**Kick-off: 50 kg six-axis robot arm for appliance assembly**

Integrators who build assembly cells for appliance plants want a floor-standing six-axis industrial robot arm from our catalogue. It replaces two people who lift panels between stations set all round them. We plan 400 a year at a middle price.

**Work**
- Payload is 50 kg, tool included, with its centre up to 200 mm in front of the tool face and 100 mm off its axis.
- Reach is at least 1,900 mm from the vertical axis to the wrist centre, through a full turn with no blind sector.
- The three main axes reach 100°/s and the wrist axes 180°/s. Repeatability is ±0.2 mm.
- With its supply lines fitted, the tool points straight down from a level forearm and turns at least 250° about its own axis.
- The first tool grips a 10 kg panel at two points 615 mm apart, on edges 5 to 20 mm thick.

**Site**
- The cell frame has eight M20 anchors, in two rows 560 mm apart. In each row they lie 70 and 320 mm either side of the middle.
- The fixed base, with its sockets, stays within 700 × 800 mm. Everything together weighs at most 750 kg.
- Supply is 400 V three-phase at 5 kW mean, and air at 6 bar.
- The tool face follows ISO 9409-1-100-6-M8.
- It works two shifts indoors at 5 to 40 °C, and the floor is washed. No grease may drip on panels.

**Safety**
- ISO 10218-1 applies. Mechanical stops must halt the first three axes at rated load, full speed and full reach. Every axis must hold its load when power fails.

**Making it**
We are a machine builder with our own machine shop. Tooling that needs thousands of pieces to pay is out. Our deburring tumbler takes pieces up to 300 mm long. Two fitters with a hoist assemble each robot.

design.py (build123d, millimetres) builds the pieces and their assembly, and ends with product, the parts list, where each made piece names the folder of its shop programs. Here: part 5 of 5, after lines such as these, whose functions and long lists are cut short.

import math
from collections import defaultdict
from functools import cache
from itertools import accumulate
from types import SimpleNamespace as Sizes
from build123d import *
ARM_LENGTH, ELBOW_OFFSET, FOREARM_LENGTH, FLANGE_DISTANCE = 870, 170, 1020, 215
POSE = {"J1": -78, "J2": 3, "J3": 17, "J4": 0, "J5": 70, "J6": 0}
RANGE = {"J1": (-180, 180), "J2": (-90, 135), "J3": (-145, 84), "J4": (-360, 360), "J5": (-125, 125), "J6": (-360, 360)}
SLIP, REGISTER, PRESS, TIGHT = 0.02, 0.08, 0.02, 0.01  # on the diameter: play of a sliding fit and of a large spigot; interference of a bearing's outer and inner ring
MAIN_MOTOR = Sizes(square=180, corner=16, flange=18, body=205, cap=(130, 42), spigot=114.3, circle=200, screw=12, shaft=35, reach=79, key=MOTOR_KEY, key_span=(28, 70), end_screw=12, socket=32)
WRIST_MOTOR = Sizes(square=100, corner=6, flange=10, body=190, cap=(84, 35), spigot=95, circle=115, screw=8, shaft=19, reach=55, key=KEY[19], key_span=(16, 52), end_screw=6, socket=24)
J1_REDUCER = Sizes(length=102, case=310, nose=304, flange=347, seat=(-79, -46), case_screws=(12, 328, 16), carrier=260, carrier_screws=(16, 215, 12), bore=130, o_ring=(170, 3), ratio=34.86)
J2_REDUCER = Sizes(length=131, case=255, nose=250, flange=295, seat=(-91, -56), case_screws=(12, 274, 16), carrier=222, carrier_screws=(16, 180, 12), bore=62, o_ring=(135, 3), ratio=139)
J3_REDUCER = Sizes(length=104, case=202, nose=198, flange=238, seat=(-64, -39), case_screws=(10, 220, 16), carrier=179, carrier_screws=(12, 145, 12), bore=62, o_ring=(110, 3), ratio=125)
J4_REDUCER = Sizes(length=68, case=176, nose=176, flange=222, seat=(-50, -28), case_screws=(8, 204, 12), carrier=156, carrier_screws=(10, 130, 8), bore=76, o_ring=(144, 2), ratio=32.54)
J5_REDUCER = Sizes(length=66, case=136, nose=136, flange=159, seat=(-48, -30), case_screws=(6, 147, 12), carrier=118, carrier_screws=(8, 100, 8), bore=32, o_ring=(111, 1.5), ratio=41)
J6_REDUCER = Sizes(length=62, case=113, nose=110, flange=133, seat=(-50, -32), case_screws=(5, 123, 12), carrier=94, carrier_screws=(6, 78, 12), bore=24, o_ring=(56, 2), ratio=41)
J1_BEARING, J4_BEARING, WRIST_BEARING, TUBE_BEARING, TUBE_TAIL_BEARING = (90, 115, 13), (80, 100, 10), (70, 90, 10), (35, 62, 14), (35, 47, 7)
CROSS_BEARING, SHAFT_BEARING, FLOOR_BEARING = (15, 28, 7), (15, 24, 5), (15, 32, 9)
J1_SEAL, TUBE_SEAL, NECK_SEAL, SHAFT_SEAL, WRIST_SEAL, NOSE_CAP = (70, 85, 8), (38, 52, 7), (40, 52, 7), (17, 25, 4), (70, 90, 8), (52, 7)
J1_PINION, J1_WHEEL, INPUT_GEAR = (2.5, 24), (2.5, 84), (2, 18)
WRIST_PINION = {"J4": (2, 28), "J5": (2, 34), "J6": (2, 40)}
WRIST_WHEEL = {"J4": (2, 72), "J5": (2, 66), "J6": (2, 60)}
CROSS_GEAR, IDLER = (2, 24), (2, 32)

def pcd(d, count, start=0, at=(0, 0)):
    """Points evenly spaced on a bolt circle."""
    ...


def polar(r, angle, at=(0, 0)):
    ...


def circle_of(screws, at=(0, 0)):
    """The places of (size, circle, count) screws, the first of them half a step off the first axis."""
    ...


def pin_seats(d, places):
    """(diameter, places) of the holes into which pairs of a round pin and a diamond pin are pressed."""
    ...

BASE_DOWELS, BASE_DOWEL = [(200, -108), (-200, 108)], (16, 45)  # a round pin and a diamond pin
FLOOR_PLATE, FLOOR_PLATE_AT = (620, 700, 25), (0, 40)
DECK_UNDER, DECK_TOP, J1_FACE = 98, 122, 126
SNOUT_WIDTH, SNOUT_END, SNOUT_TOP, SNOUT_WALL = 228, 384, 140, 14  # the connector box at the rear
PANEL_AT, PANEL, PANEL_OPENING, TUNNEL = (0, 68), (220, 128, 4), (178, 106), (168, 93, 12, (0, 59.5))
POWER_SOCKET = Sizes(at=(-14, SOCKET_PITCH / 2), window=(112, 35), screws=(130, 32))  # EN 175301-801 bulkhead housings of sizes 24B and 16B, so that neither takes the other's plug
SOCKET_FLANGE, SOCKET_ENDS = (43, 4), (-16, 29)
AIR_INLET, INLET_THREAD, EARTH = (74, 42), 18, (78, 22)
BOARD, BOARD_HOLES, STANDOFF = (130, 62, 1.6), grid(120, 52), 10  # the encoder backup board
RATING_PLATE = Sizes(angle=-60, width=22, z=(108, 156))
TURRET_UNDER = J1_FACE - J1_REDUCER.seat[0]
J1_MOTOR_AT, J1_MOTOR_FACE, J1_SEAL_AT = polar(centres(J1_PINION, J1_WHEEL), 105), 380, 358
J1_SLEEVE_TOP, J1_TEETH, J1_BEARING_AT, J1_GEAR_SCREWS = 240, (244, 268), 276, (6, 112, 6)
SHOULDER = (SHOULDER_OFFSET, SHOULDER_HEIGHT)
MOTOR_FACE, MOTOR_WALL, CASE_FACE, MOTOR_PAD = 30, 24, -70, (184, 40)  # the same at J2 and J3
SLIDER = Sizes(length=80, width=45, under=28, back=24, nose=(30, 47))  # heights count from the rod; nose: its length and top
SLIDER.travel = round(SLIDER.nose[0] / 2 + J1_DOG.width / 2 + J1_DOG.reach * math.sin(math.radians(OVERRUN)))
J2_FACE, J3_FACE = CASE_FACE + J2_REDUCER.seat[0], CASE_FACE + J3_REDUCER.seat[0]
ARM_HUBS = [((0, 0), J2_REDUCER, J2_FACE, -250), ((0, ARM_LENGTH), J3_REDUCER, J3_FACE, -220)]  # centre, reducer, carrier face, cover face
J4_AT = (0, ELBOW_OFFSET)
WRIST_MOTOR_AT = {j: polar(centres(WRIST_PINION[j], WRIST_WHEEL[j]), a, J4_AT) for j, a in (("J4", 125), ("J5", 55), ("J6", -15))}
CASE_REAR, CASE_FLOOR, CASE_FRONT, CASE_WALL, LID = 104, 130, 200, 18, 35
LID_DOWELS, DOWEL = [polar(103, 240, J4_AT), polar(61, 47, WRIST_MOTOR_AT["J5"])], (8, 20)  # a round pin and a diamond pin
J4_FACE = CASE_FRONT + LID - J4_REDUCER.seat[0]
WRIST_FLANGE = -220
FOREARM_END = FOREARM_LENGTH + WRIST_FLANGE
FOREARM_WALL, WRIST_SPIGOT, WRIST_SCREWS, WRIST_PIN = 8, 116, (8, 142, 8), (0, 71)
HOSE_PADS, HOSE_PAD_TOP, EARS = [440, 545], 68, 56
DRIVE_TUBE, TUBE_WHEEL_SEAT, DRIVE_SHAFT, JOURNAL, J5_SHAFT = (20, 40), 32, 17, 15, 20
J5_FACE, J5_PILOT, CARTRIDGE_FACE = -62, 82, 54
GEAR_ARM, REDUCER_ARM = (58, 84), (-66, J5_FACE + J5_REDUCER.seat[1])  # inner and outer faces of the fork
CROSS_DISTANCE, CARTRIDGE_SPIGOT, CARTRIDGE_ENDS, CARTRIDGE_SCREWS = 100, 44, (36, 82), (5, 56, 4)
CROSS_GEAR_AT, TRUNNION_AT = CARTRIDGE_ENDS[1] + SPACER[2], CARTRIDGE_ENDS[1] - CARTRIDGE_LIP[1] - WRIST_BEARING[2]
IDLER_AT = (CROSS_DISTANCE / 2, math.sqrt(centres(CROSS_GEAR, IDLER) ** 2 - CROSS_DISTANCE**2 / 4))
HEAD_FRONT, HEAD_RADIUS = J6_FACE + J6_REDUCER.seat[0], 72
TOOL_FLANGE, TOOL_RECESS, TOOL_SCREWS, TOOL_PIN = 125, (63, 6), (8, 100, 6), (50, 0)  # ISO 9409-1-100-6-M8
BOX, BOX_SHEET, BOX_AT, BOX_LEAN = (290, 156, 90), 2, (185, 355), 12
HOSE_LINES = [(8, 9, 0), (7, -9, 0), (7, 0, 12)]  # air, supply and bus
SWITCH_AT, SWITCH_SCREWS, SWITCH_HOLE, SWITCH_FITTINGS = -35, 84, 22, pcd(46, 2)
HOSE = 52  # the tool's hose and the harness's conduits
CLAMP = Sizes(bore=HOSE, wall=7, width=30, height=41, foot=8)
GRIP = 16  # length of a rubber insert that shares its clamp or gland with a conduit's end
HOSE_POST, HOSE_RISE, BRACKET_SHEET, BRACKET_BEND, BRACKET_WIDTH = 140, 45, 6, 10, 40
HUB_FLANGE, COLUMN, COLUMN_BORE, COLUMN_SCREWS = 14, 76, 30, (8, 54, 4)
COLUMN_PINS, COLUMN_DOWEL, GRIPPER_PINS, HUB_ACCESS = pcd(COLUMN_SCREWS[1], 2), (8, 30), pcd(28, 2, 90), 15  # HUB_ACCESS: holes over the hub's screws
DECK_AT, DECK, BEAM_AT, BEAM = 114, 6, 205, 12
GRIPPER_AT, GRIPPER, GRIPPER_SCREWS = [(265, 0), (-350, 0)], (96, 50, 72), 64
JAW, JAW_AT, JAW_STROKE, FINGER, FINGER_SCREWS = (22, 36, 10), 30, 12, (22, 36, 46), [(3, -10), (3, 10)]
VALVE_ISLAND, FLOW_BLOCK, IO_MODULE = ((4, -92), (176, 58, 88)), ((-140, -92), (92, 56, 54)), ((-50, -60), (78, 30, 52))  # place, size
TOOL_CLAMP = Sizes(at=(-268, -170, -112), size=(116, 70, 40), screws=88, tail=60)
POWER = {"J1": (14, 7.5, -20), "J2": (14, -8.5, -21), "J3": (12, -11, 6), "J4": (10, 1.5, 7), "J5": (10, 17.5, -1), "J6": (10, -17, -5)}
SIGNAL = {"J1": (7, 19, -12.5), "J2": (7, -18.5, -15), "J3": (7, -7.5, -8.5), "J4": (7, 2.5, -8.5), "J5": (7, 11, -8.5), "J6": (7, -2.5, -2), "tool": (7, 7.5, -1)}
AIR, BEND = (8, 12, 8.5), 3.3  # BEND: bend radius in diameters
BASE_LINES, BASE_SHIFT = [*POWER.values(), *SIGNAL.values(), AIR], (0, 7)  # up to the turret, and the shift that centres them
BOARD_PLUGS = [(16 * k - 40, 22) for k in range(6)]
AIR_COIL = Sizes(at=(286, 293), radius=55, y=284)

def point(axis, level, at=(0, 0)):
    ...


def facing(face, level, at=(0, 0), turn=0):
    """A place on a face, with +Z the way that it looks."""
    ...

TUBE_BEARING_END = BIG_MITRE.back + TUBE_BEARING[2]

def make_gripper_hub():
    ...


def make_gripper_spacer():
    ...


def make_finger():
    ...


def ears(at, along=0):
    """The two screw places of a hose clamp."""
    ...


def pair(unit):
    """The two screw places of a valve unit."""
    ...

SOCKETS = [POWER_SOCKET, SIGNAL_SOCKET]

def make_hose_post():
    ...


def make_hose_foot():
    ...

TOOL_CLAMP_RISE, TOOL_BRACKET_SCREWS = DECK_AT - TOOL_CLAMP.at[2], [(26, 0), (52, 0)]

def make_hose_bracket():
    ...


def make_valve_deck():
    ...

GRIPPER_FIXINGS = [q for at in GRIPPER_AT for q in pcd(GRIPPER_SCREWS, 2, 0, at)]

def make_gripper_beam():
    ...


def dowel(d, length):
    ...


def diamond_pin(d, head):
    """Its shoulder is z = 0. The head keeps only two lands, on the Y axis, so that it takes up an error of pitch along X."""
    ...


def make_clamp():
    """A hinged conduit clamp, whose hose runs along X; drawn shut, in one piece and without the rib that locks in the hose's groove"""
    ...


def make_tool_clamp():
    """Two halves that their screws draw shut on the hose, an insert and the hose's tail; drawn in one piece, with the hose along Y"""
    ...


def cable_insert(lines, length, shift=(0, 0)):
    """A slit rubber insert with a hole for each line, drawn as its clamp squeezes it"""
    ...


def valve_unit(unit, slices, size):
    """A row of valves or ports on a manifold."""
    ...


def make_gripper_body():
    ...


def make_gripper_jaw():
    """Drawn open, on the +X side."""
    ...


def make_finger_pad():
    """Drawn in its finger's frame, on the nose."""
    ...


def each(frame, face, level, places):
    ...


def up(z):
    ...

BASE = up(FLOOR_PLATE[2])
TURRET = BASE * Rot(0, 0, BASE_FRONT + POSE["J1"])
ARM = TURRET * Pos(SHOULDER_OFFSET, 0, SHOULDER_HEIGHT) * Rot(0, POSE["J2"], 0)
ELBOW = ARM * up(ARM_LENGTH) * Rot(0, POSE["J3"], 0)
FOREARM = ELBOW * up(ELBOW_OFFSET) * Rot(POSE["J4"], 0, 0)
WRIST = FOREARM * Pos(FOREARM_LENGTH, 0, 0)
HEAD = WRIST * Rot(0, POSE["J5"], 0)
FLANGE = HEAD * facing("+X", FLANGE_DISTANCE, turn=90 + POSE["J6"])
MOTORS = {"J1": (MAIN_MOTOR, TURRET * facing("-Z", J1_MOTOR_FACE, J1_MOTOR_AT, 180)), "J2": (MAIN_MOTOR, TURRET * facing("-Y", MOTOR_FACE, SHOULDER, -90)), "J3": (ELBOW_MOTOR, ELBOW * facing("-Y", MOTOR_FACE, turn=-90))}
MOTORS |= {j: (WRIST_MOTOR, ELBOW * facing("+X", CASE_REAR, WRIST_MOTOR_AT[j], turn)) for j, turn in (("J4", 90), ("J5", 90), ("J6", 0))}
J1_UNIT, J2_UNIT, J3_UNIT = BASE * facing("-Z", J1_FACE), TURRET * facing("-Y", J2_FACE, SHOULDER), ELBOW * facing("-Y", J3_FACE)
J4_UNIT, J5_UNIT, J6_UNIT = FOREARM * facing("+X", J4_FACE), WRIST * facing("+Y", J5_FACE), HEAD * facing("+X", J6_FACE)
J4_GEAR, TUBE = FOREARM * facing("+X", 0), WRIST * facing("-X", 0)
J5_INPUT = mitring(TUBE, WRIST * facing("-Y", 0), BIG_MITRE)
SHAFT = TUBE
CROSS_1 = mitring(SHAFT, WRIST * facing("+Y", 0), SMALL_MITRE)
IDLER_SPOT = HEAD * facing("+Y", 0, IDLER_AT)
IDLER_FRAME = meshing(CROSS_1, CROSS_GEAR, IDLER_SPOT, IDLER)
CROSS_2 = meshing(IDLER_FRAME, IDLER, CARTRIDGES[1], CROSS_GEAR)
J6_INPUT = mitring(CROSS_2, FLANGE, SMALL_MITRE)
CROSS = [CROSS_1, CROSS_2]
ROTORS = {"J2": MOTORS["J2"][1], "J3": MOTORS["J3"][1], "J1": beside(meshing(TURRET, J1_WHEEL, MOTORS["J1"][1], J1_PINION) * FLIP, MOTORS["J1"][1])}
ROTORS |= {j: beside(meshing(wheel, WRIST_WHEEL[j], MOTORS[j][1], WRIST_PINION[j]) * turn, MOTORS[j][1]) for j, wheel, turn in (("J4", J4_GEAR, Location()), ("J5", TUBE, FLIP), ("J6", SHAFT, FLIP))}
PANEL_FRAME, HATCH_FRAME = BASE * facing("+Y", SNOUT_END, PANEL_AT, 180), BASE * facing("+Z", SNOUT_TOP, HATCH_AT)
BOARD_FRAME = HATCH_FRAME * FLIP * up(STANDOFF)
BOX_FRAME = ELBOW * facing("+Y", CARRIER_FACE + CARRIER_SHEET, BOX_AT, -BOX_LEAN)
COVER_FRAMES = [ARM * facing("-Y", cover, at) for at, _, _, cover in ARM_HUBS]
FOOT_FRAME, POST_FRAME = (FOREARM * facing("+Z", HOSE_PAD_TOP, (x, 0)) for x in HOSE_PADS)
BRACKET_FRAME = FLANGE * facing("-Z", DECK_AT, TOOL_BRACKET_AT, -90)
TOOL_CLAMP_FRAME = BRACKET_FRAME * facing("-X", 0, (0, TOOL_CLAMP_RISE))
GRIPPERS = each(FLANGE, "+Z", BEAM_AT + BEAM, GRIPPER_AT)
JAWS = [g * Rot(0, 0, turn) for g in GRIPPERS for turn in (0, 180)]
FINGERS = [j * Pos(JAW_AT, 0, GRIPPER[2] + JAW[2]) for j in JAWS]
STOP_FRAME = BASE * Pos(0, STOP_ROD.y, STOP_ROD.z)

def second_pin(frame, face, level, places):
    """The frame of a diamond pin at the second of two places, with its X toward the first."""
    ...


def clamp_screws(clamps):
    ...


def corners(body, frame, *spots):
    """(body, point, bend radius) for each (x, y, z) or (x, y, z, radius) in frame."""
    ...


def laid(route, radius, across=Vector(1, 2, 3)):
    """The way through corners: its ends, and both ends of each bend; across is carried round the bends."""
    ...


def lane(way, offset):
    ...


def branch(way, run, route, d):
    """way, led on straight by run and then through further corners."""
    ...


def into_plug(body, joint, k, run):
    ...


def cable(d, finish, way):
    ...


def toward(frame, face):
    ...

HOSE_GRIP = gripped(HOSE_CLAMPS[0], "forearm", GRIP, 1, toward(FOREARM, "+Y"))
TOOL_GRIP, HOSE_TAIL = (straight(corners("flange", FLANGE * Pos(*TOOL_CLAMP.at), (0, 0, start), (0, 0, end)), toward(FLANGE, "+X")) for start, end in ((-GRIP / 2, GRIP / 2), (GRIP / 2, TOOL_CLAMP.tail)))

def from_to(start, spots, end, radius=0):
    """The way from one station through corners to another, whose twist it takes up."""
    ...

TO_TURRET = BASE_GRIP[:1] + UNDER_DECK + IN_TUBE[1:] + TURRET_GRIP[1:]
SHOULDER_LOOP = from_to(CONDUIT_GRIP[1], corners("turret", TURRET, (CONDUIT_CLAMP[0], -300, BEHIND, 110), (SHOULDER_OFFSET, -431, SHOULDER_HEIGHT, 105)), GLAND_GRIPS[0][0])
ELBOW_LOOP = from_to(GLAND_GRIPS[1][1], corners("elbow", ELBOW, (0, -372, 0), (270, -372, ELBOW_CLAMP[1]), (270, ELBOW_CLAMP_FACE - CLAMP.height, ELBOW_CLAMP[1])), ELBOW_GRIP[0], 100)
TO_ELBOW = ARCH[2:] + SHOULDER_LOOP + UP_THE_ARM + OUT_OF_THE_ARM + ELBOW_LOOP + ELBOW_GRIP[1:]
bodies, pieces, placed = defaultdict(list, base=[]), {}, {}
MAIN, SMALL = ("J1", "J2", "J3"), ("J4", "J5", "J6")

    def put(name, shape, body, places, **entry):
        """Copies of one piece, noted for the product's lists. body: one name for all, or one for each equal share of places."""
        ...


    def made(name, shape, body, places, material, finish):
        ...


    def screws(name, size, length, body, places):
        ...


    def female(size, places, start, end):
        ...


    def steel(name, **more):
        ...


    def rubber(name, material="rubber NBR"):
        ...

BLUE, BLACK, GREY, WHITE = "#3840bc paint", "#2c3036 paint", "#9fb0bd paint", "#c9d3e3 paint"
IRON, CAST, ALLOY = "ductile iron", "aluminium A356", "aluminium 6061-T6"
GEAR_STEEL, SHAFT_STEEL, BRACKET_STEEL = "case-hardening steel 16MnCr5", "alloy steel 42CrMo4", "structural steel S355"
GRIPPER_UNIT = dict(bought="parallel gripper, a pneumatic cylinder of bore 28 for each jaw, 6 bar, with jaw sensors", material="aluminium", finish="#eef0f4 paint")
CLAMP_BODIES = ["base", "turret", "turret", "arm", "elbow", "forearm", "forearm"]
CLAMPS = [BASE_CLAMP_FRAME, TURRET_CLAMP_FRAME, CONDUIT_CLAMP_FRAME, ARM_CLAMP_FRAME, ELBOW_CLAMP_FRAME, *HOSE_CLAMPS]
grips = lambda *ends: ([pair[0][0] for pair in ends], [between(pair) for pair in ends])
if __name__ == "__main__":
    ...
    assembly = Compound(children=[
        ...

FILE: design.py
        *made("Hose foot", make_hose_foot(), "forearm", FOOT_FRAME, BRACKET_STEEL, BLACK),  # Hose foot
        *made("Hose post", make_hose_post(), "forearm", POST_FRAME, BRACKET_STEEL, BLACK),  # Hose post
        *put("Hose clamp", make_clamp(), CLAMP_BODIES, CLAMPS, bought="hinged clamp for 52 mm conduit, with locking rib", material="PA6", finish="black plastic"),  # Hose clamp
        *screws("Clamp screw", 6, 16, CLAMP_BODIES, clamp_screws(CLAMPS)),  # Clamp screw
        *screws("Bracket screw with thread lock", 6, 16, "forearm", [q for f in (FOOT_FRAME, POST_FRAME) for q in each(f, "+Z", BRACKET_SHEET, ears((0, 0)))]),  # Bracket screw with thread lock
        *screws("Deck screw with thread lock", 6, 12, "flange", each(BRACKET_FRAME, "+Z", BRACKET_SHEET, TOOL_BRACKET_SCREWS)),  # Deck screw with thread lock
        *made("Gripper hub", make_gripper_hub(), "flange", FLANGE, ALLOY, "black anodised aluminium"),  # Gripper hub
        *screws("Hub screw", 8, 25, "flange", each(FLANGE, "+Z", HUB_FLANGE, circle_of(TOOL_SCREWS))),  # Hub screw
        *made("Valve deck", make_valve_deck(), "flange", FLANGE * up(DECK_AT), "aluminium 5052-H32", "aluminium"),  # Valve deck
        *made("Gripper spacer", make_gripper_spacer(), "flange", FLANGE * up(DECK_AT + DECK), ALLOY, "aluminium"),  # Gripper spacer
        *made("Gripper beam", make_gripper_beam(), "flange", FLANGE * up(BEAM_AT), "aluminium 5052-H32", "aluminium"),  # Gripper beam
        *put("Column dowel", dowel(*COLUMN_DOWEL), "flange", [FLANGE * Pos(*COLUMN_PINS[0], z) for z in (DECK_AT - 12, BEAM_AT + BEAM - COLUMN_DOWEL[1])], bought="ISO2338 8x30"),  # Column dowel
        *put("Column diamond pin", diamond_pin(COLUMN_DOWEL[0], 16), "flange", [second_pin(FLANGE, face, z, COLUMN_PINS) for face, z in (("+Z", DECK_AT), ("-Z", BEAM_AT))], **steel("diamond locating pin DIN 6321 C 8 x 16, hardened and ground")),  # Column diamond pin
        *screws("Column bolt", 8, 120, "flange", each(FLANGE, "+Z", BEAM_AT + BEAM, circle_of(COLUMN_SCREWS))),  # Column bolt
        *made("Hose bracket", make_hose_bracket(), "flange", BRACKET_FRAME, BRACKET_STEEL, BLACK),  # Hose bracket
        *put("Tool clamp", make_tool_clamp(), "flange", TOOL_CLAMP_FRAME, bought="split block clamp for 52 mm conduit, with locking ribs", material="PA6", finish="black plastic"),  # Tool clamp
        *screws("Tool clamp screw with thread lock", 8, 80, "flange", each(TOOL_CLAMP_FRAME, "+Z", TOOL_CLAMP.size[1], pcd(TOOL_CLAMP.screws, 2))),  # Tool clamp screw with thread lock
        *put("Hose insert", cable_insert(HOSE_LINES, GRIP), *grips(HOSE_GRIP, TOOL_GRIP), **rubber("slit cable insert 52 x 16, 3 holes")),  # Hose insert
        *put("Valve island", valve_unit(VALVE_ISLAND, 6, 6), "flange", FLANGE * facing("-Z", DECK_AT, VALVE_ISLAND[0]), bought="valve island, six 5/2 solenoid valves, 24 V", material="aluminium", finish="#b4bec6 paint", grams=1100, threads=female(6, pair(((0, 0), VALVE_ISLAND[1])), 0, 14)),  # Valve island
        *put("Flow control block", valve_unit(FLOW_BLOCK, 4, 6), "flange", FLANGE * facing("-Z", DECK_AT, FLOW_BLOCK[0]), bought="manifold of four flow control valves", material="aluminium", finish="#4a58b8 plastic", grams=350, threads=female(6, pair(((0, 0), FLOW_BLOCK[1])), 0, 14)),  # Flow control block
        *screws("Valve screw", 6, 16, "flange", each(FLANGE, "+Z", DECK_AT + DECK, pair(VALVE_ISLAND) + pair(FLOW_BLOCK))),  # Valve screw
        *put("Sensor hub", valve_unit(IO_MODULE, 4, 8), "flange", FLANGE * facing("-Z", BEAM_AT, IO_MODULE[0]), bought="sensor junction module, 4 inputs, 24 V", material="PA6", finish="#d0a020 plastic", threads=female(8, pair(((0, 0), IO_MODULE[1])), 0, 18)),  # Sensor hub
        *put("Gripper body", make_gripper_body(), "flange", GRIPPERS, **GRIPPER_UNIT, threads=female(8, pcd(GRIPPER_SCREWS, 2), 0, 18)),  # Gripper body
        *screws("Beam screw", 8, 25, "flange", each(FLANGE, "-Z", BEAM_AT, GRIPPER_FIXINGS) + each(FLANGE, "+Z", BEAM_AT + BEAM, pair(IO_MODULE))),  # Beam screw
        *put("Gripper jaw", make_gripper_jaw(), [f"jaw {k}" for k in (1, 2, 3, 4)], JAWS, **GRIPPER_UNIT, threads=female(5, [(JAW_AT + x, y) for x, y in FINGER_SCREWS], GRIPPER[2] + JAW[2], GRIPPER[2] + 1)),  # Gripper jaw
        *made("Finger", make_finger(), [f"jaw {k}" for k in (1, 2, 3, 4)], FINGERS, ALLOY, "aluminium"),  # Finger
        *put("Finger pad", make_finger_pad(), [f"jaw {k}" for k in (1, 2, 3, 4)], FINGERS, **rubber("rubber grip pad 34 x 12 x 2")),  # Finger pad
        *screws("Finger screw", 5, 30, [f"jaw {k}" for k in (1, 2, 3, 4)], [q for f in FINGERS for q in each(f, "+Z", FINGER[2] - 24, FINGER_SCREWS)]),  # Finger screw
    ])

    # ---------------------------------------------------------------- Motion
    def copies(*names):
        """ "Piece" gives all its copies, "Piece-3" one, and "Piece-1:4" a run."""
        found = []
        for name in names:
            piece, _, run = name.rpartition("-")
            found += [c for c in placed if c.rpartition("-")[0] == name] if name in pieces else [f"{piece}-{k}" for k in range(int(run.split(":")[0]), int(run.split(":")[-1]) + 1)]
        return found

    def axis(frame, face="+Z"):
        return [round(v, 6) for v in toward(frame, face)]

    def hinge(name, on, frame, face="+Z", moves=None):
        span = {"range": [end - POSE[name] for end in RANGE[name]]} if name in RANGE else {}
        return {"name": name, "type": "hinge", "on": on, "moves": moves or name, "at": list(frame.position), "axis": axis(frame, face), **span}

    def geared(follower, driver, ratio, *between, **more):
        return {"follows": follower, "drive": driver, "ratio": ratio, "between": list(between), **more}

    # The ranges are the bare robot's. With this hose and gripper on, the controller's limits are: J4 its whole range, on 1 m of free lead; J6 -120 to 180, on 0.9 m of free hose;
    # J5 -90 to 90 at any J6, and -110 to 125 with J6 between -5 and 115
    joints = [
        hinge("J1", "base", TURRET, moves="turret"), hinge("J2", "turret", ARM, "+Y", "arm"), hinge("J3", "arm", ELBOW, "+Y", "elbow"),
        hinge("J4", "elbow", FOREARM, "+X", "forearm"), hinge("J5", "forearm", HEAD, "+Y", "head"), hinge("J6", "head", FLANGE, moves="flange"),
        {"name": "J1 stop", "type": "slide", "on": "base", "moves": "slider", "at": list(STOP_FRAME.position), "axis": axis(STOP_FRAME, "+X"), "range": [-SLIDER.travel, SLIDER.travel]},
        hinge("J1 gear", "turret", TURRET), hinge("J1 rotor", "turret", ROTORS["J1"], "-Z"),
        hinge("J2 rotor", "turret", ROTORS["J2"], "-Z"), hinge("J3 rotor", "elbow", ROTORS["J3"], "-Z"),
        hinge("J4 gear", "elbow", J4_GEAR), *(hinge(f"{j} rotor", "elbow", ROTORS[j], "+Z" if j == "J4" else "-Z") for j in SMALL),
        hinge("J5 tube", "forearm", TUBE), hinge("J5 input", "head", J5_INPUT),
        hinge("J6 shaft", "forearm", SHAFT), hinge("cross shaft 1", "forearm", CROSS_1),
        hinge("idler", "head", IDLER_FRAME * up(CROSS_GEAR_AT)), hinge("cross shaft 2", "head", CROSS_2), hinge("J6 input", "head", J6_INPUT),
        *({"name": f"jaw {k + 1}", "type": "slide", "on": "flange", "moves": f"jaw {k + 1}", "at": list(FINGERS[k].position), "axis": axis(JAWS[k], "-X"), "range": [0, JAW_STROKE]} for k in range(4)),
    ]
    couples = [
        geared("J1 gear", "J1", -J1_REDUCER.ratio, "J1 reducer sun-1", "J1 reducer carrier-1", unit=True),
        geared("J1 rotor", "J1 gear", -J1_WHEEL[1] / J1_PINION[1], "J1 pinion-1", "J1 centre gear-1"),
        geared("J2 rotor", "J2", J2_REDUCER.ratio, "J2 reducer sun-1", "J2 reducer carrier-1", unit=True),
        geared("J3 rotor", "J3", -J3_REDUCER.ratio, "J3 reducer sun-1", "J3 reducer carrier-1", unit=True),
        geared("J4 gear", "J4", -J4_REDUCER.ratio, "J4 reducer sun-1", "J4 reducer carrier-1", unit=True),
        *(geared(f"{j} rotor", wheel, -WRIST_WHEEL[j][1] / WRIST_PINION[j][1], f"{j} pinion-1", copy) for j, wheel, copy in (("J4", "J4 gear", "J4 centre gear-1"), ("J5", "J5 tube", "J5 wheel-1"), ("J6", "J6 shaft", "J6 wheel-1"))),
        geared("J5 input", "J5", J5_REDUCER.ratio, "J5 reducer sun-1", "J5 reducer carrier-1", unit=True),
        geared("J5 tube", "J5 input", 1 / J5_REDUCER.ratio - 1, "Tube mitre gear-1", "Reducer mitre gear-1"),  # one to one, seen from the forearm
        geared("J6 input", "J6", J6_REDUCER.ratio, "J6 reducer sun-1", "J6 reducer carrier-1", unit=True),
        geared("cross shaft 2", "J6 input", -1, "Small mitre gear-3", "Small mitre gear-4"),
        geared("idler", "cross shaft 2", -CROSS_GEAR[1] / IDLER[1], "Idler gear-1", "Cross gear-2"),
        geared("cross shaft 1", "idler", -IDLER[1] / CROSS_GEAR[1], "Cross gear-1", "Idler gear-1"),
        geared("J6 shaft", "cross shaft 1", -1, "Small mitre gear-1", "Small mitre gear-2"),
    ]
    SERVOS = {  # motor, rotor, rated and peak N m, degrees a second
        "J1": ("Main motor-1", "Main motor rotor-1", 1960, 4900, 150), "J2": ("Main motor-2", "Main motor rotor-2", 3300, 8300, 120), "J3": ("Elbow motor-1", "Elbow motor rotor-1", 1600, 4000, 140),
        "J4": ("Wrist motor-1", "Wrist motor rotor-1", 320, 950, 200), "J5": ("Wrist motor-2", "Wrist motor rotor-2", 300, 750, 200), "J6": ("Wrist motor-3", "Wrist motor rotor-3", 200, 500, 260),
    }
    drives = [{"joint": j, "by": [case, rotor], "rated": rated, "peak": peak, "speed": speed, "brake": True, **({"with": "J4"} if j in ("J5", "J6") else {})} for j, (case, rotor, rated, peak, speed) in SERVOS.items()]
    drives += [{"joint": f"jaw {k}", "by": [f"Gripper body-{(k + 1) // 2}", f"Gripper jaw-{k}"], "rated": 320, "peak": 360, "speed": 100} for k in (1, 2, 3, 4)]

    # ---------------------------------------------------------------- Joins
    def joined(how, *pairs):
        return [[copy, host, how] for name, host in pairs for copy in copies(name)]

    # Screws on gears and shafts are set with thread lock, and the grease plugs with thread sealant; flange sealant closes the gear case lid,
    # the wrist motors, the wrist flange, the cartridges and the gear cover. No join stands for these
    # Dowels, buffers, shaft seals and the nose cap are sold oversize for their press, and drawn at the size of their holes
    joins = joined(
        "press", ("J1 bearing inner ring", "J1 centre gear-1"), ("Cable tube seal", "Turret-1"), ("Drive tube seal", "Forearm-1"), ("Tube liner", "Cable tube-1"), ("Nose cap", "Wrist body-1"),
        ("Base dowel", "Floor plate-1"), ("Base diamond pin", "Floor plate-1"), ("Dowel-1", "Elbow housing-1"), ("Diamond pin-1", "Gear case lid-1"), ("Dowel-2", "Forearm-1"), ("Dowel-3", "Tool flange-1"),
        ("Dowel-4:5", "Gripper beam-1"), ("Diamond pin-2:3", "Gripper beam-1"), ("Column dowel-1", "Gripper hub-1"), ("Column diamond pin-1", "Gripper hub-1"), ("Column dowel-2", "Gripper spacer-1"), ("Column diamond pin-2", "Gripper beam-1"),
        ("Tube bearing inner ring", "Drive tube-1"), ("Tail bearing inner ring", "Drive tube-1"), ("Shaft bearing outer ring", "Drive tube-1"), ("Cross bearing outer ring-6", "Drive tube-1"),
        ("J4 bearing inner ring", "J4 centre gear-1"), ("Neck seal", "Bearing retainer-1"), ("Drive shaft seal", "Drive tube-1"), ("Crush tube bush", "Stop rod-1"), ("Crush tube bush-1", "Crush tube-1"), ("Crush tube bush-2", "Crush tube-2"),
        ("Trunnion seal", "Tilting housing-1"), ("Trunnion bearing outer ring", "Tilting housing-1"),
        ("Cross bearing outer ring-1:2", "Cartridge-1"), ("Cross bearing outer ring-3:4", "Cartridge-2"), ("Cross bearing outer ring-5", "Idler gear-1"),
    )
    INSERTS = {"Hose clamp-1": "Base insert-1", "Hose clamp-2": "Turret insert-1", "Hose clamp-3": "Conduit insert-1", "Hose clamp-4": "Arm insert-1", "Hose clamp-5": "Conduit insert-4", "Conduit gland-1": "Conduit insert-2", "Conduit gland-2": "Conduit insert-3",
               "Hose clamp-6": "Hose insert-1", "Tool clamp-1": "Hose insert-2"}
    joins += [[insert, holder, "clamp" if "clamp" in holder else "press"] for holder, insert in INSERTS.items()]
    joins += joined("clamp", ("Harness boot", "Hose clamp-2"))
    joins += joined("snap", ("J4 snap ring", "J4 centre gear-1"), ("Wheel circlip", "Drive tube-1"))
    joins += joined("glue", ("Rating plate", "Base-1"), ("Type plate-1", "Main motor-1"), ("Cap plate-1", "Main motor-2"), ("Cap plate-2", "Elbow motor-1"), ("Forearm band", "Forearm-1"), *((f"Finger pad-{k}", f"Finger-{k}") for k in (1, 2, 3, 4)))

    # ---------------------------------------------------------------- Order of assembly
    def fit(travel, *names, frame=None, face="+Z"):
        """Steps that bring copies from the way that a face looks: of frame, or else of each copy."""
        ways = defaultdict(list)
        for copy in copies(*names):
            ways[tuple(axis(frame or placed[copy], face))].append(copy)
        return [{"put": batch, "from": list(side), "travel": travel} for side, batch in ways.items()]

    def reach_in(travel, name, frame):
        """Screws that come in from the side, toward the Z axis of frame, and then go down their holes."""
        spokes = {copy: (frame.inverse() * placed[copy]).position for copy in copies(name)}
        sides = {copy: (frame * Pos(Vector(q.X, q.Y).normalized() * 200)).position - frame.position for copy, q in spokes.items()}
        return [{"put": [copy], "path": [list(Vector(axis(placed[copy])) * travel), list(side)]} for copy, side in sides.items()]

    def first(*names):
        return [{"put": copies(*names)}]

    def group(name, travel, frame, face, *steps):
        """Built on the bench, then fitted as one."""
        return [{"group": name, "steps": sum(steps, [])}, {"put": ["@" + name], "from": axis(frame, face), "travel": travel}]

    def unit(joint):
        """A reducer on the bench, with the O-ring drawn over its case."""
        return first(*(f"{joint} reducer {part}" for part in ("case", "carrier", "sun"))) + fit(90, f"{joint} case O-ring", face="-Z")

    def rings(bearing, k=1):
        return [f"{bearing} bearing {side} ring-{k}" for side in ("inner", "outer")]

    def main_motor(joint, gear):
        k, frame = MAIN.index(joint) + 1, MOTORS[joint][1]
        steps = group(f"{joint} motor", 160, frame, "-Z", first(*SERVOS[joint][:2]), fit(90, f"Motor O-ring-{k}"), fit(80, gear), fit(90, f"Input gear bolt-{k}"))
        return steps + fit(50, f"Main motor bolt-{4 * k - 3}:{4 * k}") + fit(20, f"Main power plug-{k}", f"Encoder plug-{k}")

    def wrist_motor(joint):
        k, frame = SMALL.index(joint) + 1, MOTORS[joint][1]
        steps = group(f"{joint} motor", 110, frame, "-Z", first(*SERVOS[joint][:2]), fit(60, f"{joint} pinion"), fit(45, f"Large end washer-{k}"), fit(55, f"Large end screw with thread lock-{k}"))
        return steps + fit(35, f"Wrist motor screw-{4 * k - 3}:{4 * k}")

    def clamp(k, travel):
        """A harness clamp, shut on its insert and screwed down."""
        name = f"Hose clamp-{k}"
        return group(f"clamp {k}", travel, placed[name], "+Z", first(name), fit(45, INSERTS[name])) + fit(travel + 20, f"Clamp screw-{2 * k - 1}:{2 * k}")

    def hub_cover(k):
        gland = f"Conduit gland-{k}"
        return group(f"hub cover {k}", 20, COVER_FRAMES[k - 1], "+Z", first(f"Hub cover-{k}"), fit(15, gland), fit(15, f"Gland nut-{k}"), fit(40, INSERTS[gland], frame=placed[gland]))

    def shaft_end(gear, behind, shaft_key, washer, face, more=0):
        """Spacer and shim, key, gear, washer and screw on the end of a keyed shaft; more is the depth of the hole that it lies in."""
        steps = [fit(30 + more, name, frame=placed[gear], face=face) for name in behind]
        steps += [fit(25 + more, f"Shaft key-{shaft_key}", face=face if more else "+X")]
        return sum(steps, []) + fit(30 + more, gear, face=face) + fit(20 + more, f"End washer-{washer}") + fit(25 + more, f"End screw with thread lock-{washer}")

    def cartridge(k):
        steps = [first(f"Cartridge-{k}"), fit(30, *rings("Cross", 2 * k), frame=CROSS[k - 1]), fit(110, f"Cross shaft-{k}", face="-Z"), fit(35, *rings("Cross", 2 * k - 1), face="-Z")]
        steps += [shaft_end(f"Small mitre gear-{k + 1}", [f"Spacer ring-{2 * k + 2}", f"Mitre shim-{k + 1}"], 2 * k + 1, 2 * k + 2, "-Z")]
        outer_end = shaft_end(f"Cross gear-{k}", [f"Spacer ring-{2 * k + 3}"], 2 * k + 2, 2 * k + 3, "+Z")
        return group(f"cartridge {k}", 110, CROSS[k - 1], "+Z", *steps) + fit(55, f"Cartridge screw-{4 * k - 3}:{4 * k}") + outer_end

    def gripper(k):
        jaws = f"{2 * k - 1}:{2 * k}"
        return group(f"gripper {k}", 40, FLANGE, "+Z", first(f"Gripper body-{k}", f"Gripper jaw-{jaws}"), fit(20, f"Finger-{jaws}"), fit(60, f"Finger screw-{4 * k - 3}:{4 * k}"), fit(20, f"Finger pad-{jaws}", face="-X"))

    j1_steps = group("J1", 120, BASE, "+Z", unit("J1"), fit(20, "J1 O-ring"), fit(20, "J1 centre gear"), fit(50, "J1 gear screw"), fit(25, *rings("J1")),
                     group("turret", 180, TURRET, "+Z", first("Turret"), fit(170, "Cable tube seal")), fit(90, "J1 case bolt"), fit(25, "Grease plug-2:5", "Grease plug-25"))
    base_steps = [
        first("Floor plate"), fit(40, "Base dowel", "Base diamond pin"),
        group("base and turret", 40, BASE, "+Z", first("Base"), [{"put": ["Rating plate-1"], "from": [*polar(1, RATING_PLATE.angle), 0], "travel": 30}], fit(20, "Grease plug-1"), fit(90, "Grease plug-21:24"), j1_steps,
              fit(160, "J1 carrier bolt"), group("cable tube", 400, BASE, "-Z", first("Cable tube"), fit(300, "Cable tube O-ring")), fit(120, "Cable tube screw"), fit(330, "Tube liner")),
        reach_in(90, "Anchor bolt", BASE), fit(20, "Jack block"), fit(65, "Jack block screw"), fit(20, "Jack nut"), fit(80, "Jack screw"), main_motor("J1", "J1 pinion"),
        fit(20, "Stop cradle"), fit(80, "Stop screw-1:4"), fit(60, "Stop slider", face="+Y"), *(group(f"crush tube {k}", 60, BASE, "+Y", first(f"Crush tube-{k}"), fit(20, f"Crush tube bush-{k}")) for k in (1, 2)),
        fit(380, "Stop rod"), fit(20, "Stop rod washer"), fit(40, "Stop screw-5:6"),
        group("connector plate", 190, PANEL_FRAME, "+Z", first("Connector plate"), fit(30, "Power socket", "Signal socket", "Air inlet", "Earth stud"), fit(40, "Socket screw", "Inlet nut", "Earth nut"),
              fit(30, "Harness stay"), fit(40, "Stay screw with thread lock"), clamp(1, 20)), fit(25, "Connector plate screw"),
        group("hatch", 50, HATCH_FRAME, "+Z", first("Battery hatch"), fit(15, "Board spacer"), fit(15, "Board screw-1:4"), fit(15, "Backup board"), fit(15, "Board screw-5:8")), fit(20, "Hatch screw"),
        group("harness post", 260, TURRET, "+Z", first("Harness post"), fit(20, "Hose clamp-2"), fit(40, "Clamp screw-3:4"), fit(150, "Harness boot", frame=TURRET, face="-Z"), fit(45, "Turret insert")), fit(30, "Post screw with thread lock"), clamp(3, 20),
    ]
    arm_steps = [
        group("J2 reducer", 70, J2_UNIT, "+Z", unit("J2")), fit(80, "J2 case bolt"), fit(20, "J2 O-ring"), fit(30, "Stop buffer-1:2"),
        group("lower arm", 80, ARM, "-Y", first("Lower arm"), fit(80, "Grease plug-6:7"), fit(20, "Grease plug-18:19"), clamp(4, 110)), fit(130, "J2 carrier bolt"), main_motor("J2", "Input gear-1"),
        group("elbow", 80, ELBOW, "+Y", first("Elbow housing"), group("J3 reducer", 70, J3_UNIT, "+Z", unit("J3")), fit(70, "J3 case bolt"), fit(20, "J3 O-ring"), fit(30, "Stop buffer-3:4"), fit(25, "Grease plug-8:9"), fit(25, "Dowel-1")),
        fit(120, "J3 carrier bolt"), main_motor("J3", "Input gear-2"), fit(10, "Type plate", "Cap plate"), clamp(5, 20), hub_cover(1), hub_cover(2), fit(20, "Hub cover screw"),
    ]
    wrist_steps = [
        first("Wrist body"), fit(190, "Wave spring"),
        group("drive tube", 210, TUBE, "+Z", first("Drive tube"), fit(50, *rings("Tube"), face="-Z"), fit(15, "Mitre key", face="+X"), fit(880, "Drive shaft"), fit(45, "Drive shaft seal"),
              fit(80, *rings("Shaft"), face="-Z"), fit(75, "Spacer sleeve", face="-Z"), fit(40, *rings("Cross", 6), face="-Z")),
        group("retainer", 850, TUBE, "+Z", first("Bearing retainer"), fit(20, "Neck seal"), fit(20, "Retainer O-ring", face="-Z")), fit(80, "Mesh shim", face="+X"), fit(30, "Retainer screw"),
        [{"put": ["Tube mitre gear-1"], "path": [list(toward(WRIST, "+X") * 46), list(toward(WRIST, "-Y") * 120)]}], fit(110, "Mitre nut with thread lock"),
        shaft_end("Small mitre gear-1", ["Spacer ring-1", "Mitre shim-1"], 1, 1, "-Z", 70), fit(20, "Nose cap"), fit(20, "Grease plug-12"),
    ]

    forearm_steps = [
        unit("J4"), fit(20, "J4 O-ring"),
        group("forearm", 30, FOREARM, "+X", first("Forearm"), fit(25, "Drive tube seal", face="+Z"), fit(25, "Dowel-2", "Grease plug-20"), [{"put": ["Forearm band-1"], "in_place": "wound"}]), fit(100, "J4 carrier bolt"),
        fit(40, "Gear case lid", frame=J4_UNIT, face="-Z"), fit(60, "J4 case screw"), fit(20, "Diamond pin-1"), fit(25, "Grease plug-10:11"),
        group("J4 gear", 40, J4_GEAR, "-Z", first("J4 centre gear"), fit(30, *rings("J4")), fit(20, "J4 snap ring")), fit(55, "J4 gear screw"),
        group("wrist body", 700, WRIST, "+X", *wrist_steps), reach_in(45, "Wrist bolt", J4_UNIT),
        fit(80, *rings("Tail")), fit(15, "Wheel key", face="+X"), fit(70, "J5 wheel"), fit(50, "Wheel circlip"),
        fit(40, "Spacer ring-2"), fit(25, "Shaft key-2", face="+X"), fit(40, "J6 wheel", face="-Z"), fit(20, "Spacer ring-8"), fit(20, *rings("Floor")), fit(20, "End washer-2"), fit(25, "End screw with thread lock-2"),
        group("fork", 180, HEAD, "+X", first("Tilting housing"), fit(190, *rings("Trunnion"), face="-Z"), fit(180, "Trunnion seal", face="-Z")),
        group("J5 reducer", 100, J5_UNIT, "-Z", unit("J5"), fit(50, "J5 O-ring"), fit(30, "Reducer shim", face="-Z"), fit(15, "Reducer key", face="+X"), fit(40, "Reducer mitre gear", face="-Z"), fit(20, "Large end washer-4"), fit(30, "Large end screw with thread lock-4")),
        fit(90, "J5 carrier bolt"), fit(30, "Reducer cover"), fit(60, "J5 case screw"), cartridge(1), cartridge(2),
        fit(30, "Spacer ring-3"), group("idler", 30, IDLER_SPOT, "+Z", first("Idler gear"), fit(20, *rings("Cross", 5))), fit(30, "Idler pin"), fit(40, "Idler screw"), fit(40, "Gear cover", face="+Y"), fit(50, "Gear cover screw"),
        group("J6 reducer", 70, J6_UNIT, "+Z", unit("J6"), shaft_end("Small mitre gear-4", ["Mitre shim-4"], 7, 3, "-Z")),
        fit(65, "J6 case screw"), fit(15, "J6 O-ring"), fit(20, "Tool flange"), fit(30, "Flange screw"), fit(25, "Dowel-3"), fit(20, "Grease plug-13:17"),
    ]
    box_steps = [
        first("Box carrier"), group("box", 20, BOX_FRAME, "+Z", first("Junction box"), fit(20, "Front cable gland", "Rear cable gland"),
              [{"put": [copy], "path": [list(toward(placed[copy], "+Z") * 15), list(toward(BOX_FRAME, "+Z") * BOX[2])]} for copy in copies("Box gland nut")], fit(20, "Pressure switch"), fit(50, "Switch screw"), fit(20, "Switch nut")),
        fit(110, "Box spacer", "Terminal block"), fit(110, "Box screw-1:2"), fit(20, "Box lid"), fit(20, "Box screw-3:6"),
    ]
    gripper_steps = [
        first("Gripper hub"), fit(25, "Column dowel-1", "Column diamond pin-1"),
        group("valve deck", 120, FLANGE, "+Z", first("Valve deck"), fit(20, "Valve island", "Flow control block"), fit(25, "Valve screw"), fit(20, "Hose bracket"), fit(25, "Deck screw with thread lock"),
              group("tool clamp", 20, TOOL_CLAMP_FRAME, "+Z", first("Tool clamp"), fit(45, "Hose insert-2")), fit(90, "Tool clamp screw with thread lock")),
        fit(30, "Gripper spacer"), fit(30, "Column dowel-2"), group("beam", 40, FLANGE, "+Z", first("Gripper beam"), fit(20, "Dowel-4:5", "Diamond pin-2:3", "Column diamond pin-2"), fit(20, "Sensor hub"), gripper(1), gripper(2), fit(40, "Beam screw")), fit(130, "Column bolt"),
    ]
    # The harness is drawn in before its clamps, the hub covers and the connector plate are closed, and each gear room is greased last, from a plug on the motor's side of its reducer until grease leaves beyond it; neither is a step here
    # On the installed robot the connector plate comes out with the harness's first clamp, and a line's crimp contacts are released from their socket one by one
    order = sum([
        *base_steps, *arm_steps, group("forearm and wrist", 90, FOREARM, "+X", *forearm_steps), reach_in(60, "Lid screw", J4_UNIT), fit(75, "J4 long screw"), *(wrist_motor(j) for j in SMALL), fit(20, "Wrist power plug", "Encoder plug-4:6"),
        group("junction box", 30, ELBOW, "+Y", *box_steps), fit(30, "Carrier screw"),
        fit(20, "Hose post"), fit(30, "Bracket screw with thread lock-3:4"), fit(20, "Hose foot"), fit(30, "Bracket screw with thread lock-1:2"), clamp(6, 20), fit(20, "Hose clamp-7"), fit(40, "Clamp screw-13:14"),
        group("gripper", 20, FLANGE, "+Z", *gripper_steps), fit(240, "Hub screw"),
    ], [])

    # ---------------------------------------------------------------- Cables
    BLACK_LEAD, GREY_LEAD, WHITE_TUBE, BLUE_TUBE = "black rubber", "#3a3f46 plastic", "#dfe8f4 plastic", "#3f66c8 plastic"

    def from_panel(at, depth, spec, to_elbow):
        """A line from its place on the connector plate, along its lane of the harness."""
        start, (_, u, v) = PANEL_FRAME * facing("-Z", depth, at), spec
        return [("base", Plane(start)), ("base", Plane(start * up(15)))] + lane(TO_TURRET, (u + BASE_SHIFT[0], v + BASE_SHIFT[1])) + (lane(TO_ELBOW, (u, v)) if to_elbow else [])

    SOCKET_BACK = PANEL[2] + SOCKET_ENDS[0]
    POLES = [{"J1": (-17, 5), "J2": (-21, -10), "J3": (50, -2), "J4": (24, 6), "J5": (7, -12), "J6": (39, -12)}, {"J1": (9, 14), "J2": (35, 0), "J3": (-33, -14), "J4": (-13, 14), "J5": (17, 14), "J6": (-33, -1), "tool": (-6, -11)}]

    def from_socket(name, k):
        (x, y), (u, v) = SOCKETS[k].at, POLES[k][name]
        return from_panel((x + u, y + v), SOCKET_BACK, (POWER, SIGNAL)[k][name], name not in MAIN[:2])

    def to_motor(joint, k, run, spots, last):
        """The power (0) or encoder (1) cable: run on from the harness, through spots, and the last run into its plug."""
        d, (body, frame) = (POWER, SIGNAL)[k][joint][0], ("turret", TURRET) if joint in MAIN[:2] else ("elbow", ELBOW)
        return cable(d, (BLACK_LEAD, GREY_LEAD)[k], branch(from_socket(joint, k), run, corners(body, frame, *spots) + into_plug(body, joint, k, last), d))

    def short(d, finish, body, frame, *spots):
        return cable(d, finish, laid(corners(body, frame, *spots), BEND * d))

    def in_box(*spots):
        return corners("elbow", BOX_FRAME, *((x, y, BOX[2] / 2 + z) for x, y, z in spots))

    hose_top = HOSE_PAD_TOP + HOSE_POST + CLAMP.height
    hose_start = (FOREARM.inverse() * Pos(HOSE_GRIP[1][1].origin)).position
    HOSE_WAY = from_to(HOSE_GRIP[1], corners("forearm", FOREARM, (hose_start.X + hose_top - hose_start.Z, 0, hose_top, 62), (710, 0, hose_top, 100), (850, 10, 112, 160), (1050, 60, 135, 62), (1010, 190, 120, 70))
                       + corners("flange", FLANGE, (*TOOL_CLAMP.at[:2], -198, 80)), TOOL_GRIP[0])
    AIR_IN_HOSE, LEAD_IN_HOSE, BUS_IN_HOSE = (lane(HOSE_GRIP[:1] + HOSE_WAY + HOSE_TAIL, (u, v)) for _, u, v in HOSE_LINES)

    def into_hose(route, inner, d):
        body, mouth = inner[0]
        return laid([*route, (body, mouth.origin - mouth.z_dir * 26, 0), (body, mouth.origin, 0)], BEND * d)[:-1] + inner

    rear, front, top = -BOX[0] / 2, BOX[0] / 2, -BOX[1] / 2
    coil = [(x, AIR_COIL.y + 3 * k, z, AIR_COIL.radius - 2) for k, (x, z) in enumerate(polar(AIR_COIL.radius * math.sqrt(2), 45 + 90 * k, AIR_COIL.at) for k in range(3))]
    on_tool = lambda d, finish, *spots: short(d, finish, "flange", FLANGE, *spots)
    island = VALVE_ISLAND[0][1]
    ports = [island + 12 * k - 18 for k in range(4)]
    valve_top, flow_top, flow_end = DECK_AT - VALVE_ISLAND[1][2], DECK_AT - FLOW_BLOCK[1][2], FLOW_BLOCK[0][0] - FLOW_BLOCK[1][0] / 2
    board_ends = [tuple((BASE.inverse() * BOARD_FRAME * Pos(*at, BOARD[2] + 6)).position) for at in BOARD_PLUGS]
    side, gripper_z = -GRIPPER[1] / 2, BEAM_AT + BEAM + 20
    cables = [
        to_motor("J1", 0, 68, [], 50), to_motor("J1", 1, 20, [], 85),
        to_motor("J2", 0, 48, [(80, 75, 588), (110, 119, 440)], 70), to_motor("J2", 1, 26, [(70, 50, 566), (115, 100, 490)], 80),
        to_motor("J3", 0, 62, [(71, -115, 172), (71, 36, 168), (-55, 36, 150), (-126, 38, 55), (-126, 42, -45), (-92, 62, -112)], 75),
        to_motor("J3", 1, 78, [(56, -115, 158), (56, 31, 148), (-45, 31, 132), (-102, 34, 70), (-102, 60, -30), (-92, 120, -98)], 75),
        to_motor("J4", 0, 85, [], 50), to_motor("J4", 1, 115, [], 50),
        to_motor("J5", 0, 52, [(50, -130, 335)], 100), to_motor("J5", 1, 95, [(15, -130, 327)], 110),
        to_motor("J6", 0, 45, [(88, -115, 186), (88, 36, 186), (-140, 36, 186), (-140, 150, 235)], 65), to_motor("J6", 1, 95, [(38, -115, 196), (38, 18, 196), (-165, 18, 196), (-165, 130, 210)], 55),
        cable(SIGNAL["tool"][0], GREY_LEAD, branch(from_socket("tool", 1), 78, corners("elbow", ELBOW, (56, -140, 362), (-10, 120, 362)) + in_box((rear - 57, 5, 0), (-47.5, 5, 0)), 7)),
        cable(AIR[0], WHITE_TUBE, branch(from_panel(AIR_INLET, PANEL[2] - INLET_THREAD, AIR, True), 30, corners("elbow", ELBOW, (90, -135, 372), (-25, 120, 372)) + in_box((rear - 82, -3, -4.5), (-112, -3, -4.5), (-85, -46, -4.5), (SWITCH_AT - 3, -46, -4.5), (SWITCH_AT - 3, top, -4.5)), AIR[0])),
        cable(HOSE, BLACK_LEAD, SHOULDER_LOOP), cable(HOSE, BLACK_LEAD, ELBOW_LOOP),
        cable(AIR[0], WHITE_TUBE, branch(into_hose(in_box((SWITCH_AT - 3, top, 4.5), (SWITCH_AT - 3, -46, 4.5), (-85, -46, 4.5), (-112, -3, 4.5), (rear - 60, -3, 4.5))
                                                   + corners("elbow", ELBOW, (25, 275, 240, 50), (170, AIR_COIL.y, 150, 130), (AIR_COIL.at[0] + AIR_COIL.radius, AIR_COIL.y, 175, 70), *coil, (372, AIR_COIL.y + 8, 238, 50), (420, 70, 248)), AIR_IN_HOSE, AIR[0]),
                                         35, corners("flange", FLANGE, (-40, island, -20), (-40, island, valve_top)), AIR[0])),
        # Both leads hang in a bight on the forearm's far side, which pays out a whole turn of J4 either way
        cable(7, BLACK_LEAD, branch(into_hose(in_box((47.5, 0, 4.5), (front + 85, 0, 4.5)) + corners("elbow", ELBOW, (438, 150, 285, 45), (335, 20, 285, 60), (320, -125, 250, 50), (330, -135, 112, 55), (490, -125, 112, 55), (470, -95, 245, 45), (425, -45, 262)), LEAD_IN_HOSE, 7),
                                    25, corners("flange", FLANGE, (-360, -175, 20, 35), (-320, -170, 85, 35), (-130, -150, -14, 60), (-12, island - 20, -14), (-12, island - 20, valve_top)), 7)),
        cable(7, BLACK_LEAD, branch(into_hose(in_box((47.5, 0, -4.5), (front + 55, 0, -4.5)) + corners("elbow", ELBOW, (415, 145, 290, 45), (320, 20, 290, 60), (305, -140, 255, 50), (315, -150, 116, 55), (500, -140, 116, 55), (480, -105, 258, 45), (415, -45, 276)), BUS_IN_HOSE, 7),
                                    30, corners("flange", FLANGE, (-340, -158, 15, 28), (-305, -156, 68, 28), (-170, -128, 14, 60), (-90, island + 22, -34), (16, island + 8, -34), (16, island + 8, valve_top)), 7)),
        cable(HOSE, BLACK_LEAD, HOSE_WAY), cable(HOSE, BLACK_LEAD, HOSE_TAIL),
        cable(4, GREY_LEAD, laid(in_box((SWITCH_AT + 6, top, 0), (SWITCH_AT + 6, -30, 0)), 0)),
        *(short(3, "red plastic", "base", BASE, end, (*end[:2], 96 + lap), (78, end[1], 96 + lap), (78, 240 - lap, 66 + lap), (78, 240 - lap, 42 - lap), (78, 345, 42 - lap), (52, 345, 42 - lap), (52, SNOUT_END + SOCKET_BACK, 42 - lap))
          for end, lap in zip(board_ends, (3.2 * k for k in range(6)))),  # long enough to lift the hatch off
        short(4, "#8fb02a plastic", "base", PANEL_FRAME, (POWER_SOCKET.at[0] + 52, EARTH[1], SOCKET_BACK), (POWER_SOCKET.at[0] + 52, EARTH[1], -40), (*EARTH, -40), (*EARTH, -8)),
        *(on_tool(6, BLUE_TUBE, (-68, y, valve_top), (-68, y, 0), (-130, y, 0), (-130, y, flow_top)) for y in ports),
        *(on_tool(6, BLUE_TUBE, (flow_end, y, 80), (-395 + 14 * k, y, 80), (GRIPPER_AT[1][0] + 20 * k, -75, gripper_z), (GRIPPER_AT[1][0] + 20 * k, side, gripper_z)) for k, y in enumerate(ports[2:])),
        *(on_tool(6, WHITE_TUBE, (flow_end, y, 80), (-350 - 14 * k, y, 80), (-350 - 14 * k, y, 134), (-150, y, 190), (GRIPPER_AT[0][0] - 70, y, 190), (GRIPPER_AT[0][0] - 20 * k, -65, gripper_z), (GRIPPER_AT[0][0] - 20 * k, side, gripper_z)) for k, y in enumerate(ports[:2])),
        on_tool(5, GREY_LEAD, (60, island - 29, 90), (60, island - 53, 90), (40, island - 53, 170), (30, -60, 170), (IO_MODULE[0][0] + IO_MODULE[1][0] / 2 - 4.75, -60, 170)),
        *(on_tool(4, GREY_LEAD, (IO_MODULE[0][0] + s * IO_MODULE[1][0] / 2, -60, 196), (x - 90 * s, -60, 196), (x - 36 * s, -55, gripper_z), (x - 36 * s, side, gripper_z)) for s, (x, _) in zip((1, -1), GRIPPER_AT)),
    ]

    def fits(*rows):
        """H7 bores: axis, level, places, diameter and, where it matters, the zone that their axis keeps to."""
        return [{"at": list(point(along, level, at)), "d": d, "size": "H7", **({"position": zone[0]} if zone else {})} for along, level, places, d, *zone in rows for at in places]

    def drawing(datums, *rows):
        return {"general": "ISO 2768-mK", "datums": [list(point(*q)) for q in datums], "features": fits(*rows)}

    # Bores that set a pair of gears or share an axis keep to 0.06, those of a mitre pair to 0.03 so that their axes meet; all are measured on a coordinate machine
    GEARS, MITRES, PINS, MIDDLE, CROSS_AT = 0.06, 0.03, 0.2, (0, 0), (CROSS_DISTANCE, 0)
    CIRCLED = 0.01  # more for two bores that are too large for the boring head, and are circled by an end mill
    tolerances = {
        "Floor plate": drawing([("Z", FLOOR_PLATE[2]), ("Z", 10, polar(BASE_DOWEL[0] / 2, 0, BASE_DOWELS[0]))], *(("Z", 20, places, d, PINS) for d, places in pin_seats(BASE_DOWEL[0], BASE_DOWELS))),
        "Base": drawing([("Z", 0, (0, -200)), ("Z", 10, polar(BASE_DOWEL[0] / 2, 0, BASE_DOWELS[0]))], ("Z", J1_FACE + 2, [MIDDLE], J1_REDUCER.carrier), ("Z", 10, BASE_DOWELS, BASE_DOWEL[0], PINS)),
        "Turret": drawing([("Z", TURRET_UNDER, (185, 0)), ("Z", TURRET_UNDER + 10, (J1_REDUCER.case / 2, 0))], ("Z", TURRET_UNDER + 10, [MIDDLE], J1_REDUCER.case), ("Z", J1_BEARING_AT + 6, [MIDDLE], J1_BEARING[1] + SLIP, GEARS),
                          ("Z", J1_MOTOR_FACE - 10, [J1_MOTOR_AT], MAIN_MOTOR.spigot, GEARS + CIRCLED), ("Y", CASE_FACE + 10, [SHOULDER], J2_REDUCER.case), ("Y", MOTOR_FACE - 10, [SHOULDER], MAIN_MOTOR.spigot)),
        "Lower arm": drawing([("Y", J2_FACE, (0, 60)), ("Y", J2_FACE + 2, (J2_REDUCER.carrier / 2, 0))], *(("Y", face + 2, [at], r.carrier) for at, r, face, _ in ARM_HUBS)),
        "Elbow housing": drawing([("X", CASE_FRONT, polar(103, 225, J4_AT)), ("X", CASE_FRONT - 5, polar(DOWEL[0] / 2, 0, LID_DOWELS[0]))], ("Y", CASE_FACE + 10, [MIDDLE], J3_REDUCER.case), ("Y", MOTOR_FACE - 10, [MIDDLE], MAIN_MOTOR.spigot),
                                 ("X", CASE_FRONT - 5, LID_DOWELS, DOWEL[0], GEARS), ("X", CASE_REAR + 10, WRIST_MOTOR_AT.values(), WRIST_MOTOR.spigot, GEARS), ("X", CASE_FLOOR - 5, [J4_AT], FLOOR_BEARING[1] + SLIP, GEARS)),
        "Gear case lid": drawing([("X", CASE_FRONT, (0, ELBOW_OFFSET + 130)), ("X", CASE_FRONT + LID - 10, polar(J4_REDUCER.case / 2, 0, J4_AT))], ("X", CASE_FRONT + LID - 10, [J4_AT], J4_REDUCER.case),
                                 ("X", CASE_FRONT + 5, [J4_AT], J4_BEARING[1], GEARS), *(("X", CASE_FRONT + 5, places, d, GEARS) for d, places in pin_seats(DOWEL[0], LID_DOWELS))),
        "Forearm": drawing([("X", J4_FACE, (50, 0)), ("X", J4_FACE - 2, (J4_REDUCER.carrier / 2, 0))], ("X", J4_FACE - 2, [MIDDLE], J4_REDUCER.carrier), ("X", J4_FACE + 4, [MIDDLE], TUBE_SEAL[1], GEARS),
                           ("X", FOREARM_END - 8, [MIDDLE], WRIST_SPIGOT, GEARS), ("X", FOREARM_END - 5, [WRIST_PIN], DOWEL[0], PINS)),
        "Wrist body": drawing([("X", WRIST_FLANGE, (70, 0)), ("X", 4 - TUBE_BEARING_END, (TUBE_BEARING[1] / 2, 0))], ("X", 4 - TUBE_BEARING_END, [MIDDLE], TUBE_BEARING[1]),
                              ("Y", J5_FACE + 8, [MIDDLE], J5_PILOT, MITRES), ("Y", CARTRIDGE_FACE - 8, [MIDDLE], CARTRIDGE_SPIGOT, MITRES)),
        "Tilting housing": drawing([("Y", REDUCER_ARM[1], (110, 0)), ("Y", REDUCER_ARM[1] + 10, (J5_REDUCER.case / 2, 0))], ("Y", REDUCER_ARM[1] + 10, [MIDDLE], J5_REDUCER.case), ("Y", TRUNNION_AT + 5, [MIDDLE], WRIST_BEARING[1] - PRESS, GEARS),
                                   ("Y", GEAR_ARM[1] - 2, [IDLER_AT], JOURNAL, GEARS), ("Y", CARTRIDGE_FACE - 10, [CROSS_AT], CARTRIDGE_SPIGOT, MITRES), ("X", HEAD_FRONT - 5, [MIDDLE], J6_REDUCER.case, MITRES + CIRCLED)),
    }

    product = {
        "name": "SIASUN 50 kg six-axis industrial robot arm",
        "yearly": 400,
        "pieces": pieces,
        "bodies": dict(bodies),
        "joins": joins,
        "joints": joints,
        "couples": couples,
        "followers": [{"joint": "J1 stop", "between": ["Stop slider-1", "Turret-1"], "pushed": True}],
        "stops": [{"joint": "J1 stop", "at": side * SLIDER.travel, "between": ["Stop slider-1", f"Crush tube-{k}"]} for k, side in ((1, -1), (2, 1))],
        "drives": drives,
        "tools": [{"on": "Tool flange-1", "at": list(FLANGE.position), "payload_kg": 50}],
        # Supply, all from the controller's cabinet, which is left out with its six drives and its stop circuit:
        # - 400 V three-phase from the drives, through the power socket: J1 and J2 30 A peak on 4 mm2, J3 20 A on 2.5 mm2, J4 to J6 11 A on 1.5 mm2; each motor cable carries its earth, and each drive trips on overcurrent, on following error and on its motor's thermistor
        # - 24 V 5 A brake supply, one contactor output and one pair in each motor cable; the stop button drops the drives and these outputs, and the brakes close
        # - 5 V 1 A encoder supply and one serial pair for each encoder, through the signal socket and the six encoder cables, to the drives' feedback inputs
        # - 3.6 V 0.3 mA from the backup board's two cells, by six two-core leads to the signal socket and on in the encoder cables
        # - 24 V 2 A tool supply and field bus, by the tool cable to the terminal block: pressure switch, valve island, and from there the sensor hub with the grippers' sensors
        # - earth, from the power socket to the stud on the connector plate, whose seat on the base is left bare
        "cables": cables,
        "order": order,
        "show": [
            {"move": {"J2": 14, "J3": -3, "J5": -11}, "seconds": 0.8}, {"move": {f"jaw {k}": JAW_STROKE for k in (1, 2, 3, 4)}, "seconds": 0.3},
            {"move": {"J2": -12, "J3": -14, "J5": -35}, "seconds": 0.9}, {"move": {"J1": 100, "J4": 45, "J6": -70}, "seconds": 1.3},
            {"move": {"J2": 24, "J3": -12, "J4": 0, "J5": -12}, "seconds": 0.9}, {"move": {f"jaw {k}": 0 for k in (1, 2, 3, 4)}, "seconds": 0.3},
            {"move": {"J1": 0, "J2": 0, "J3": 0, "J5": 0, "J6": 0}, "seconds": 1.5},
        ],
        "tolerances": tolerances,
        "stands": False,
        "mounted": ["Floor plate-1"],  # by eight M20 floor anchors, which come with the site
        "spec": {"grams": 650000, "volts": 400, "watts": 5000, "mates": [["Tool flange-1", "PCD 100"]]},
    }
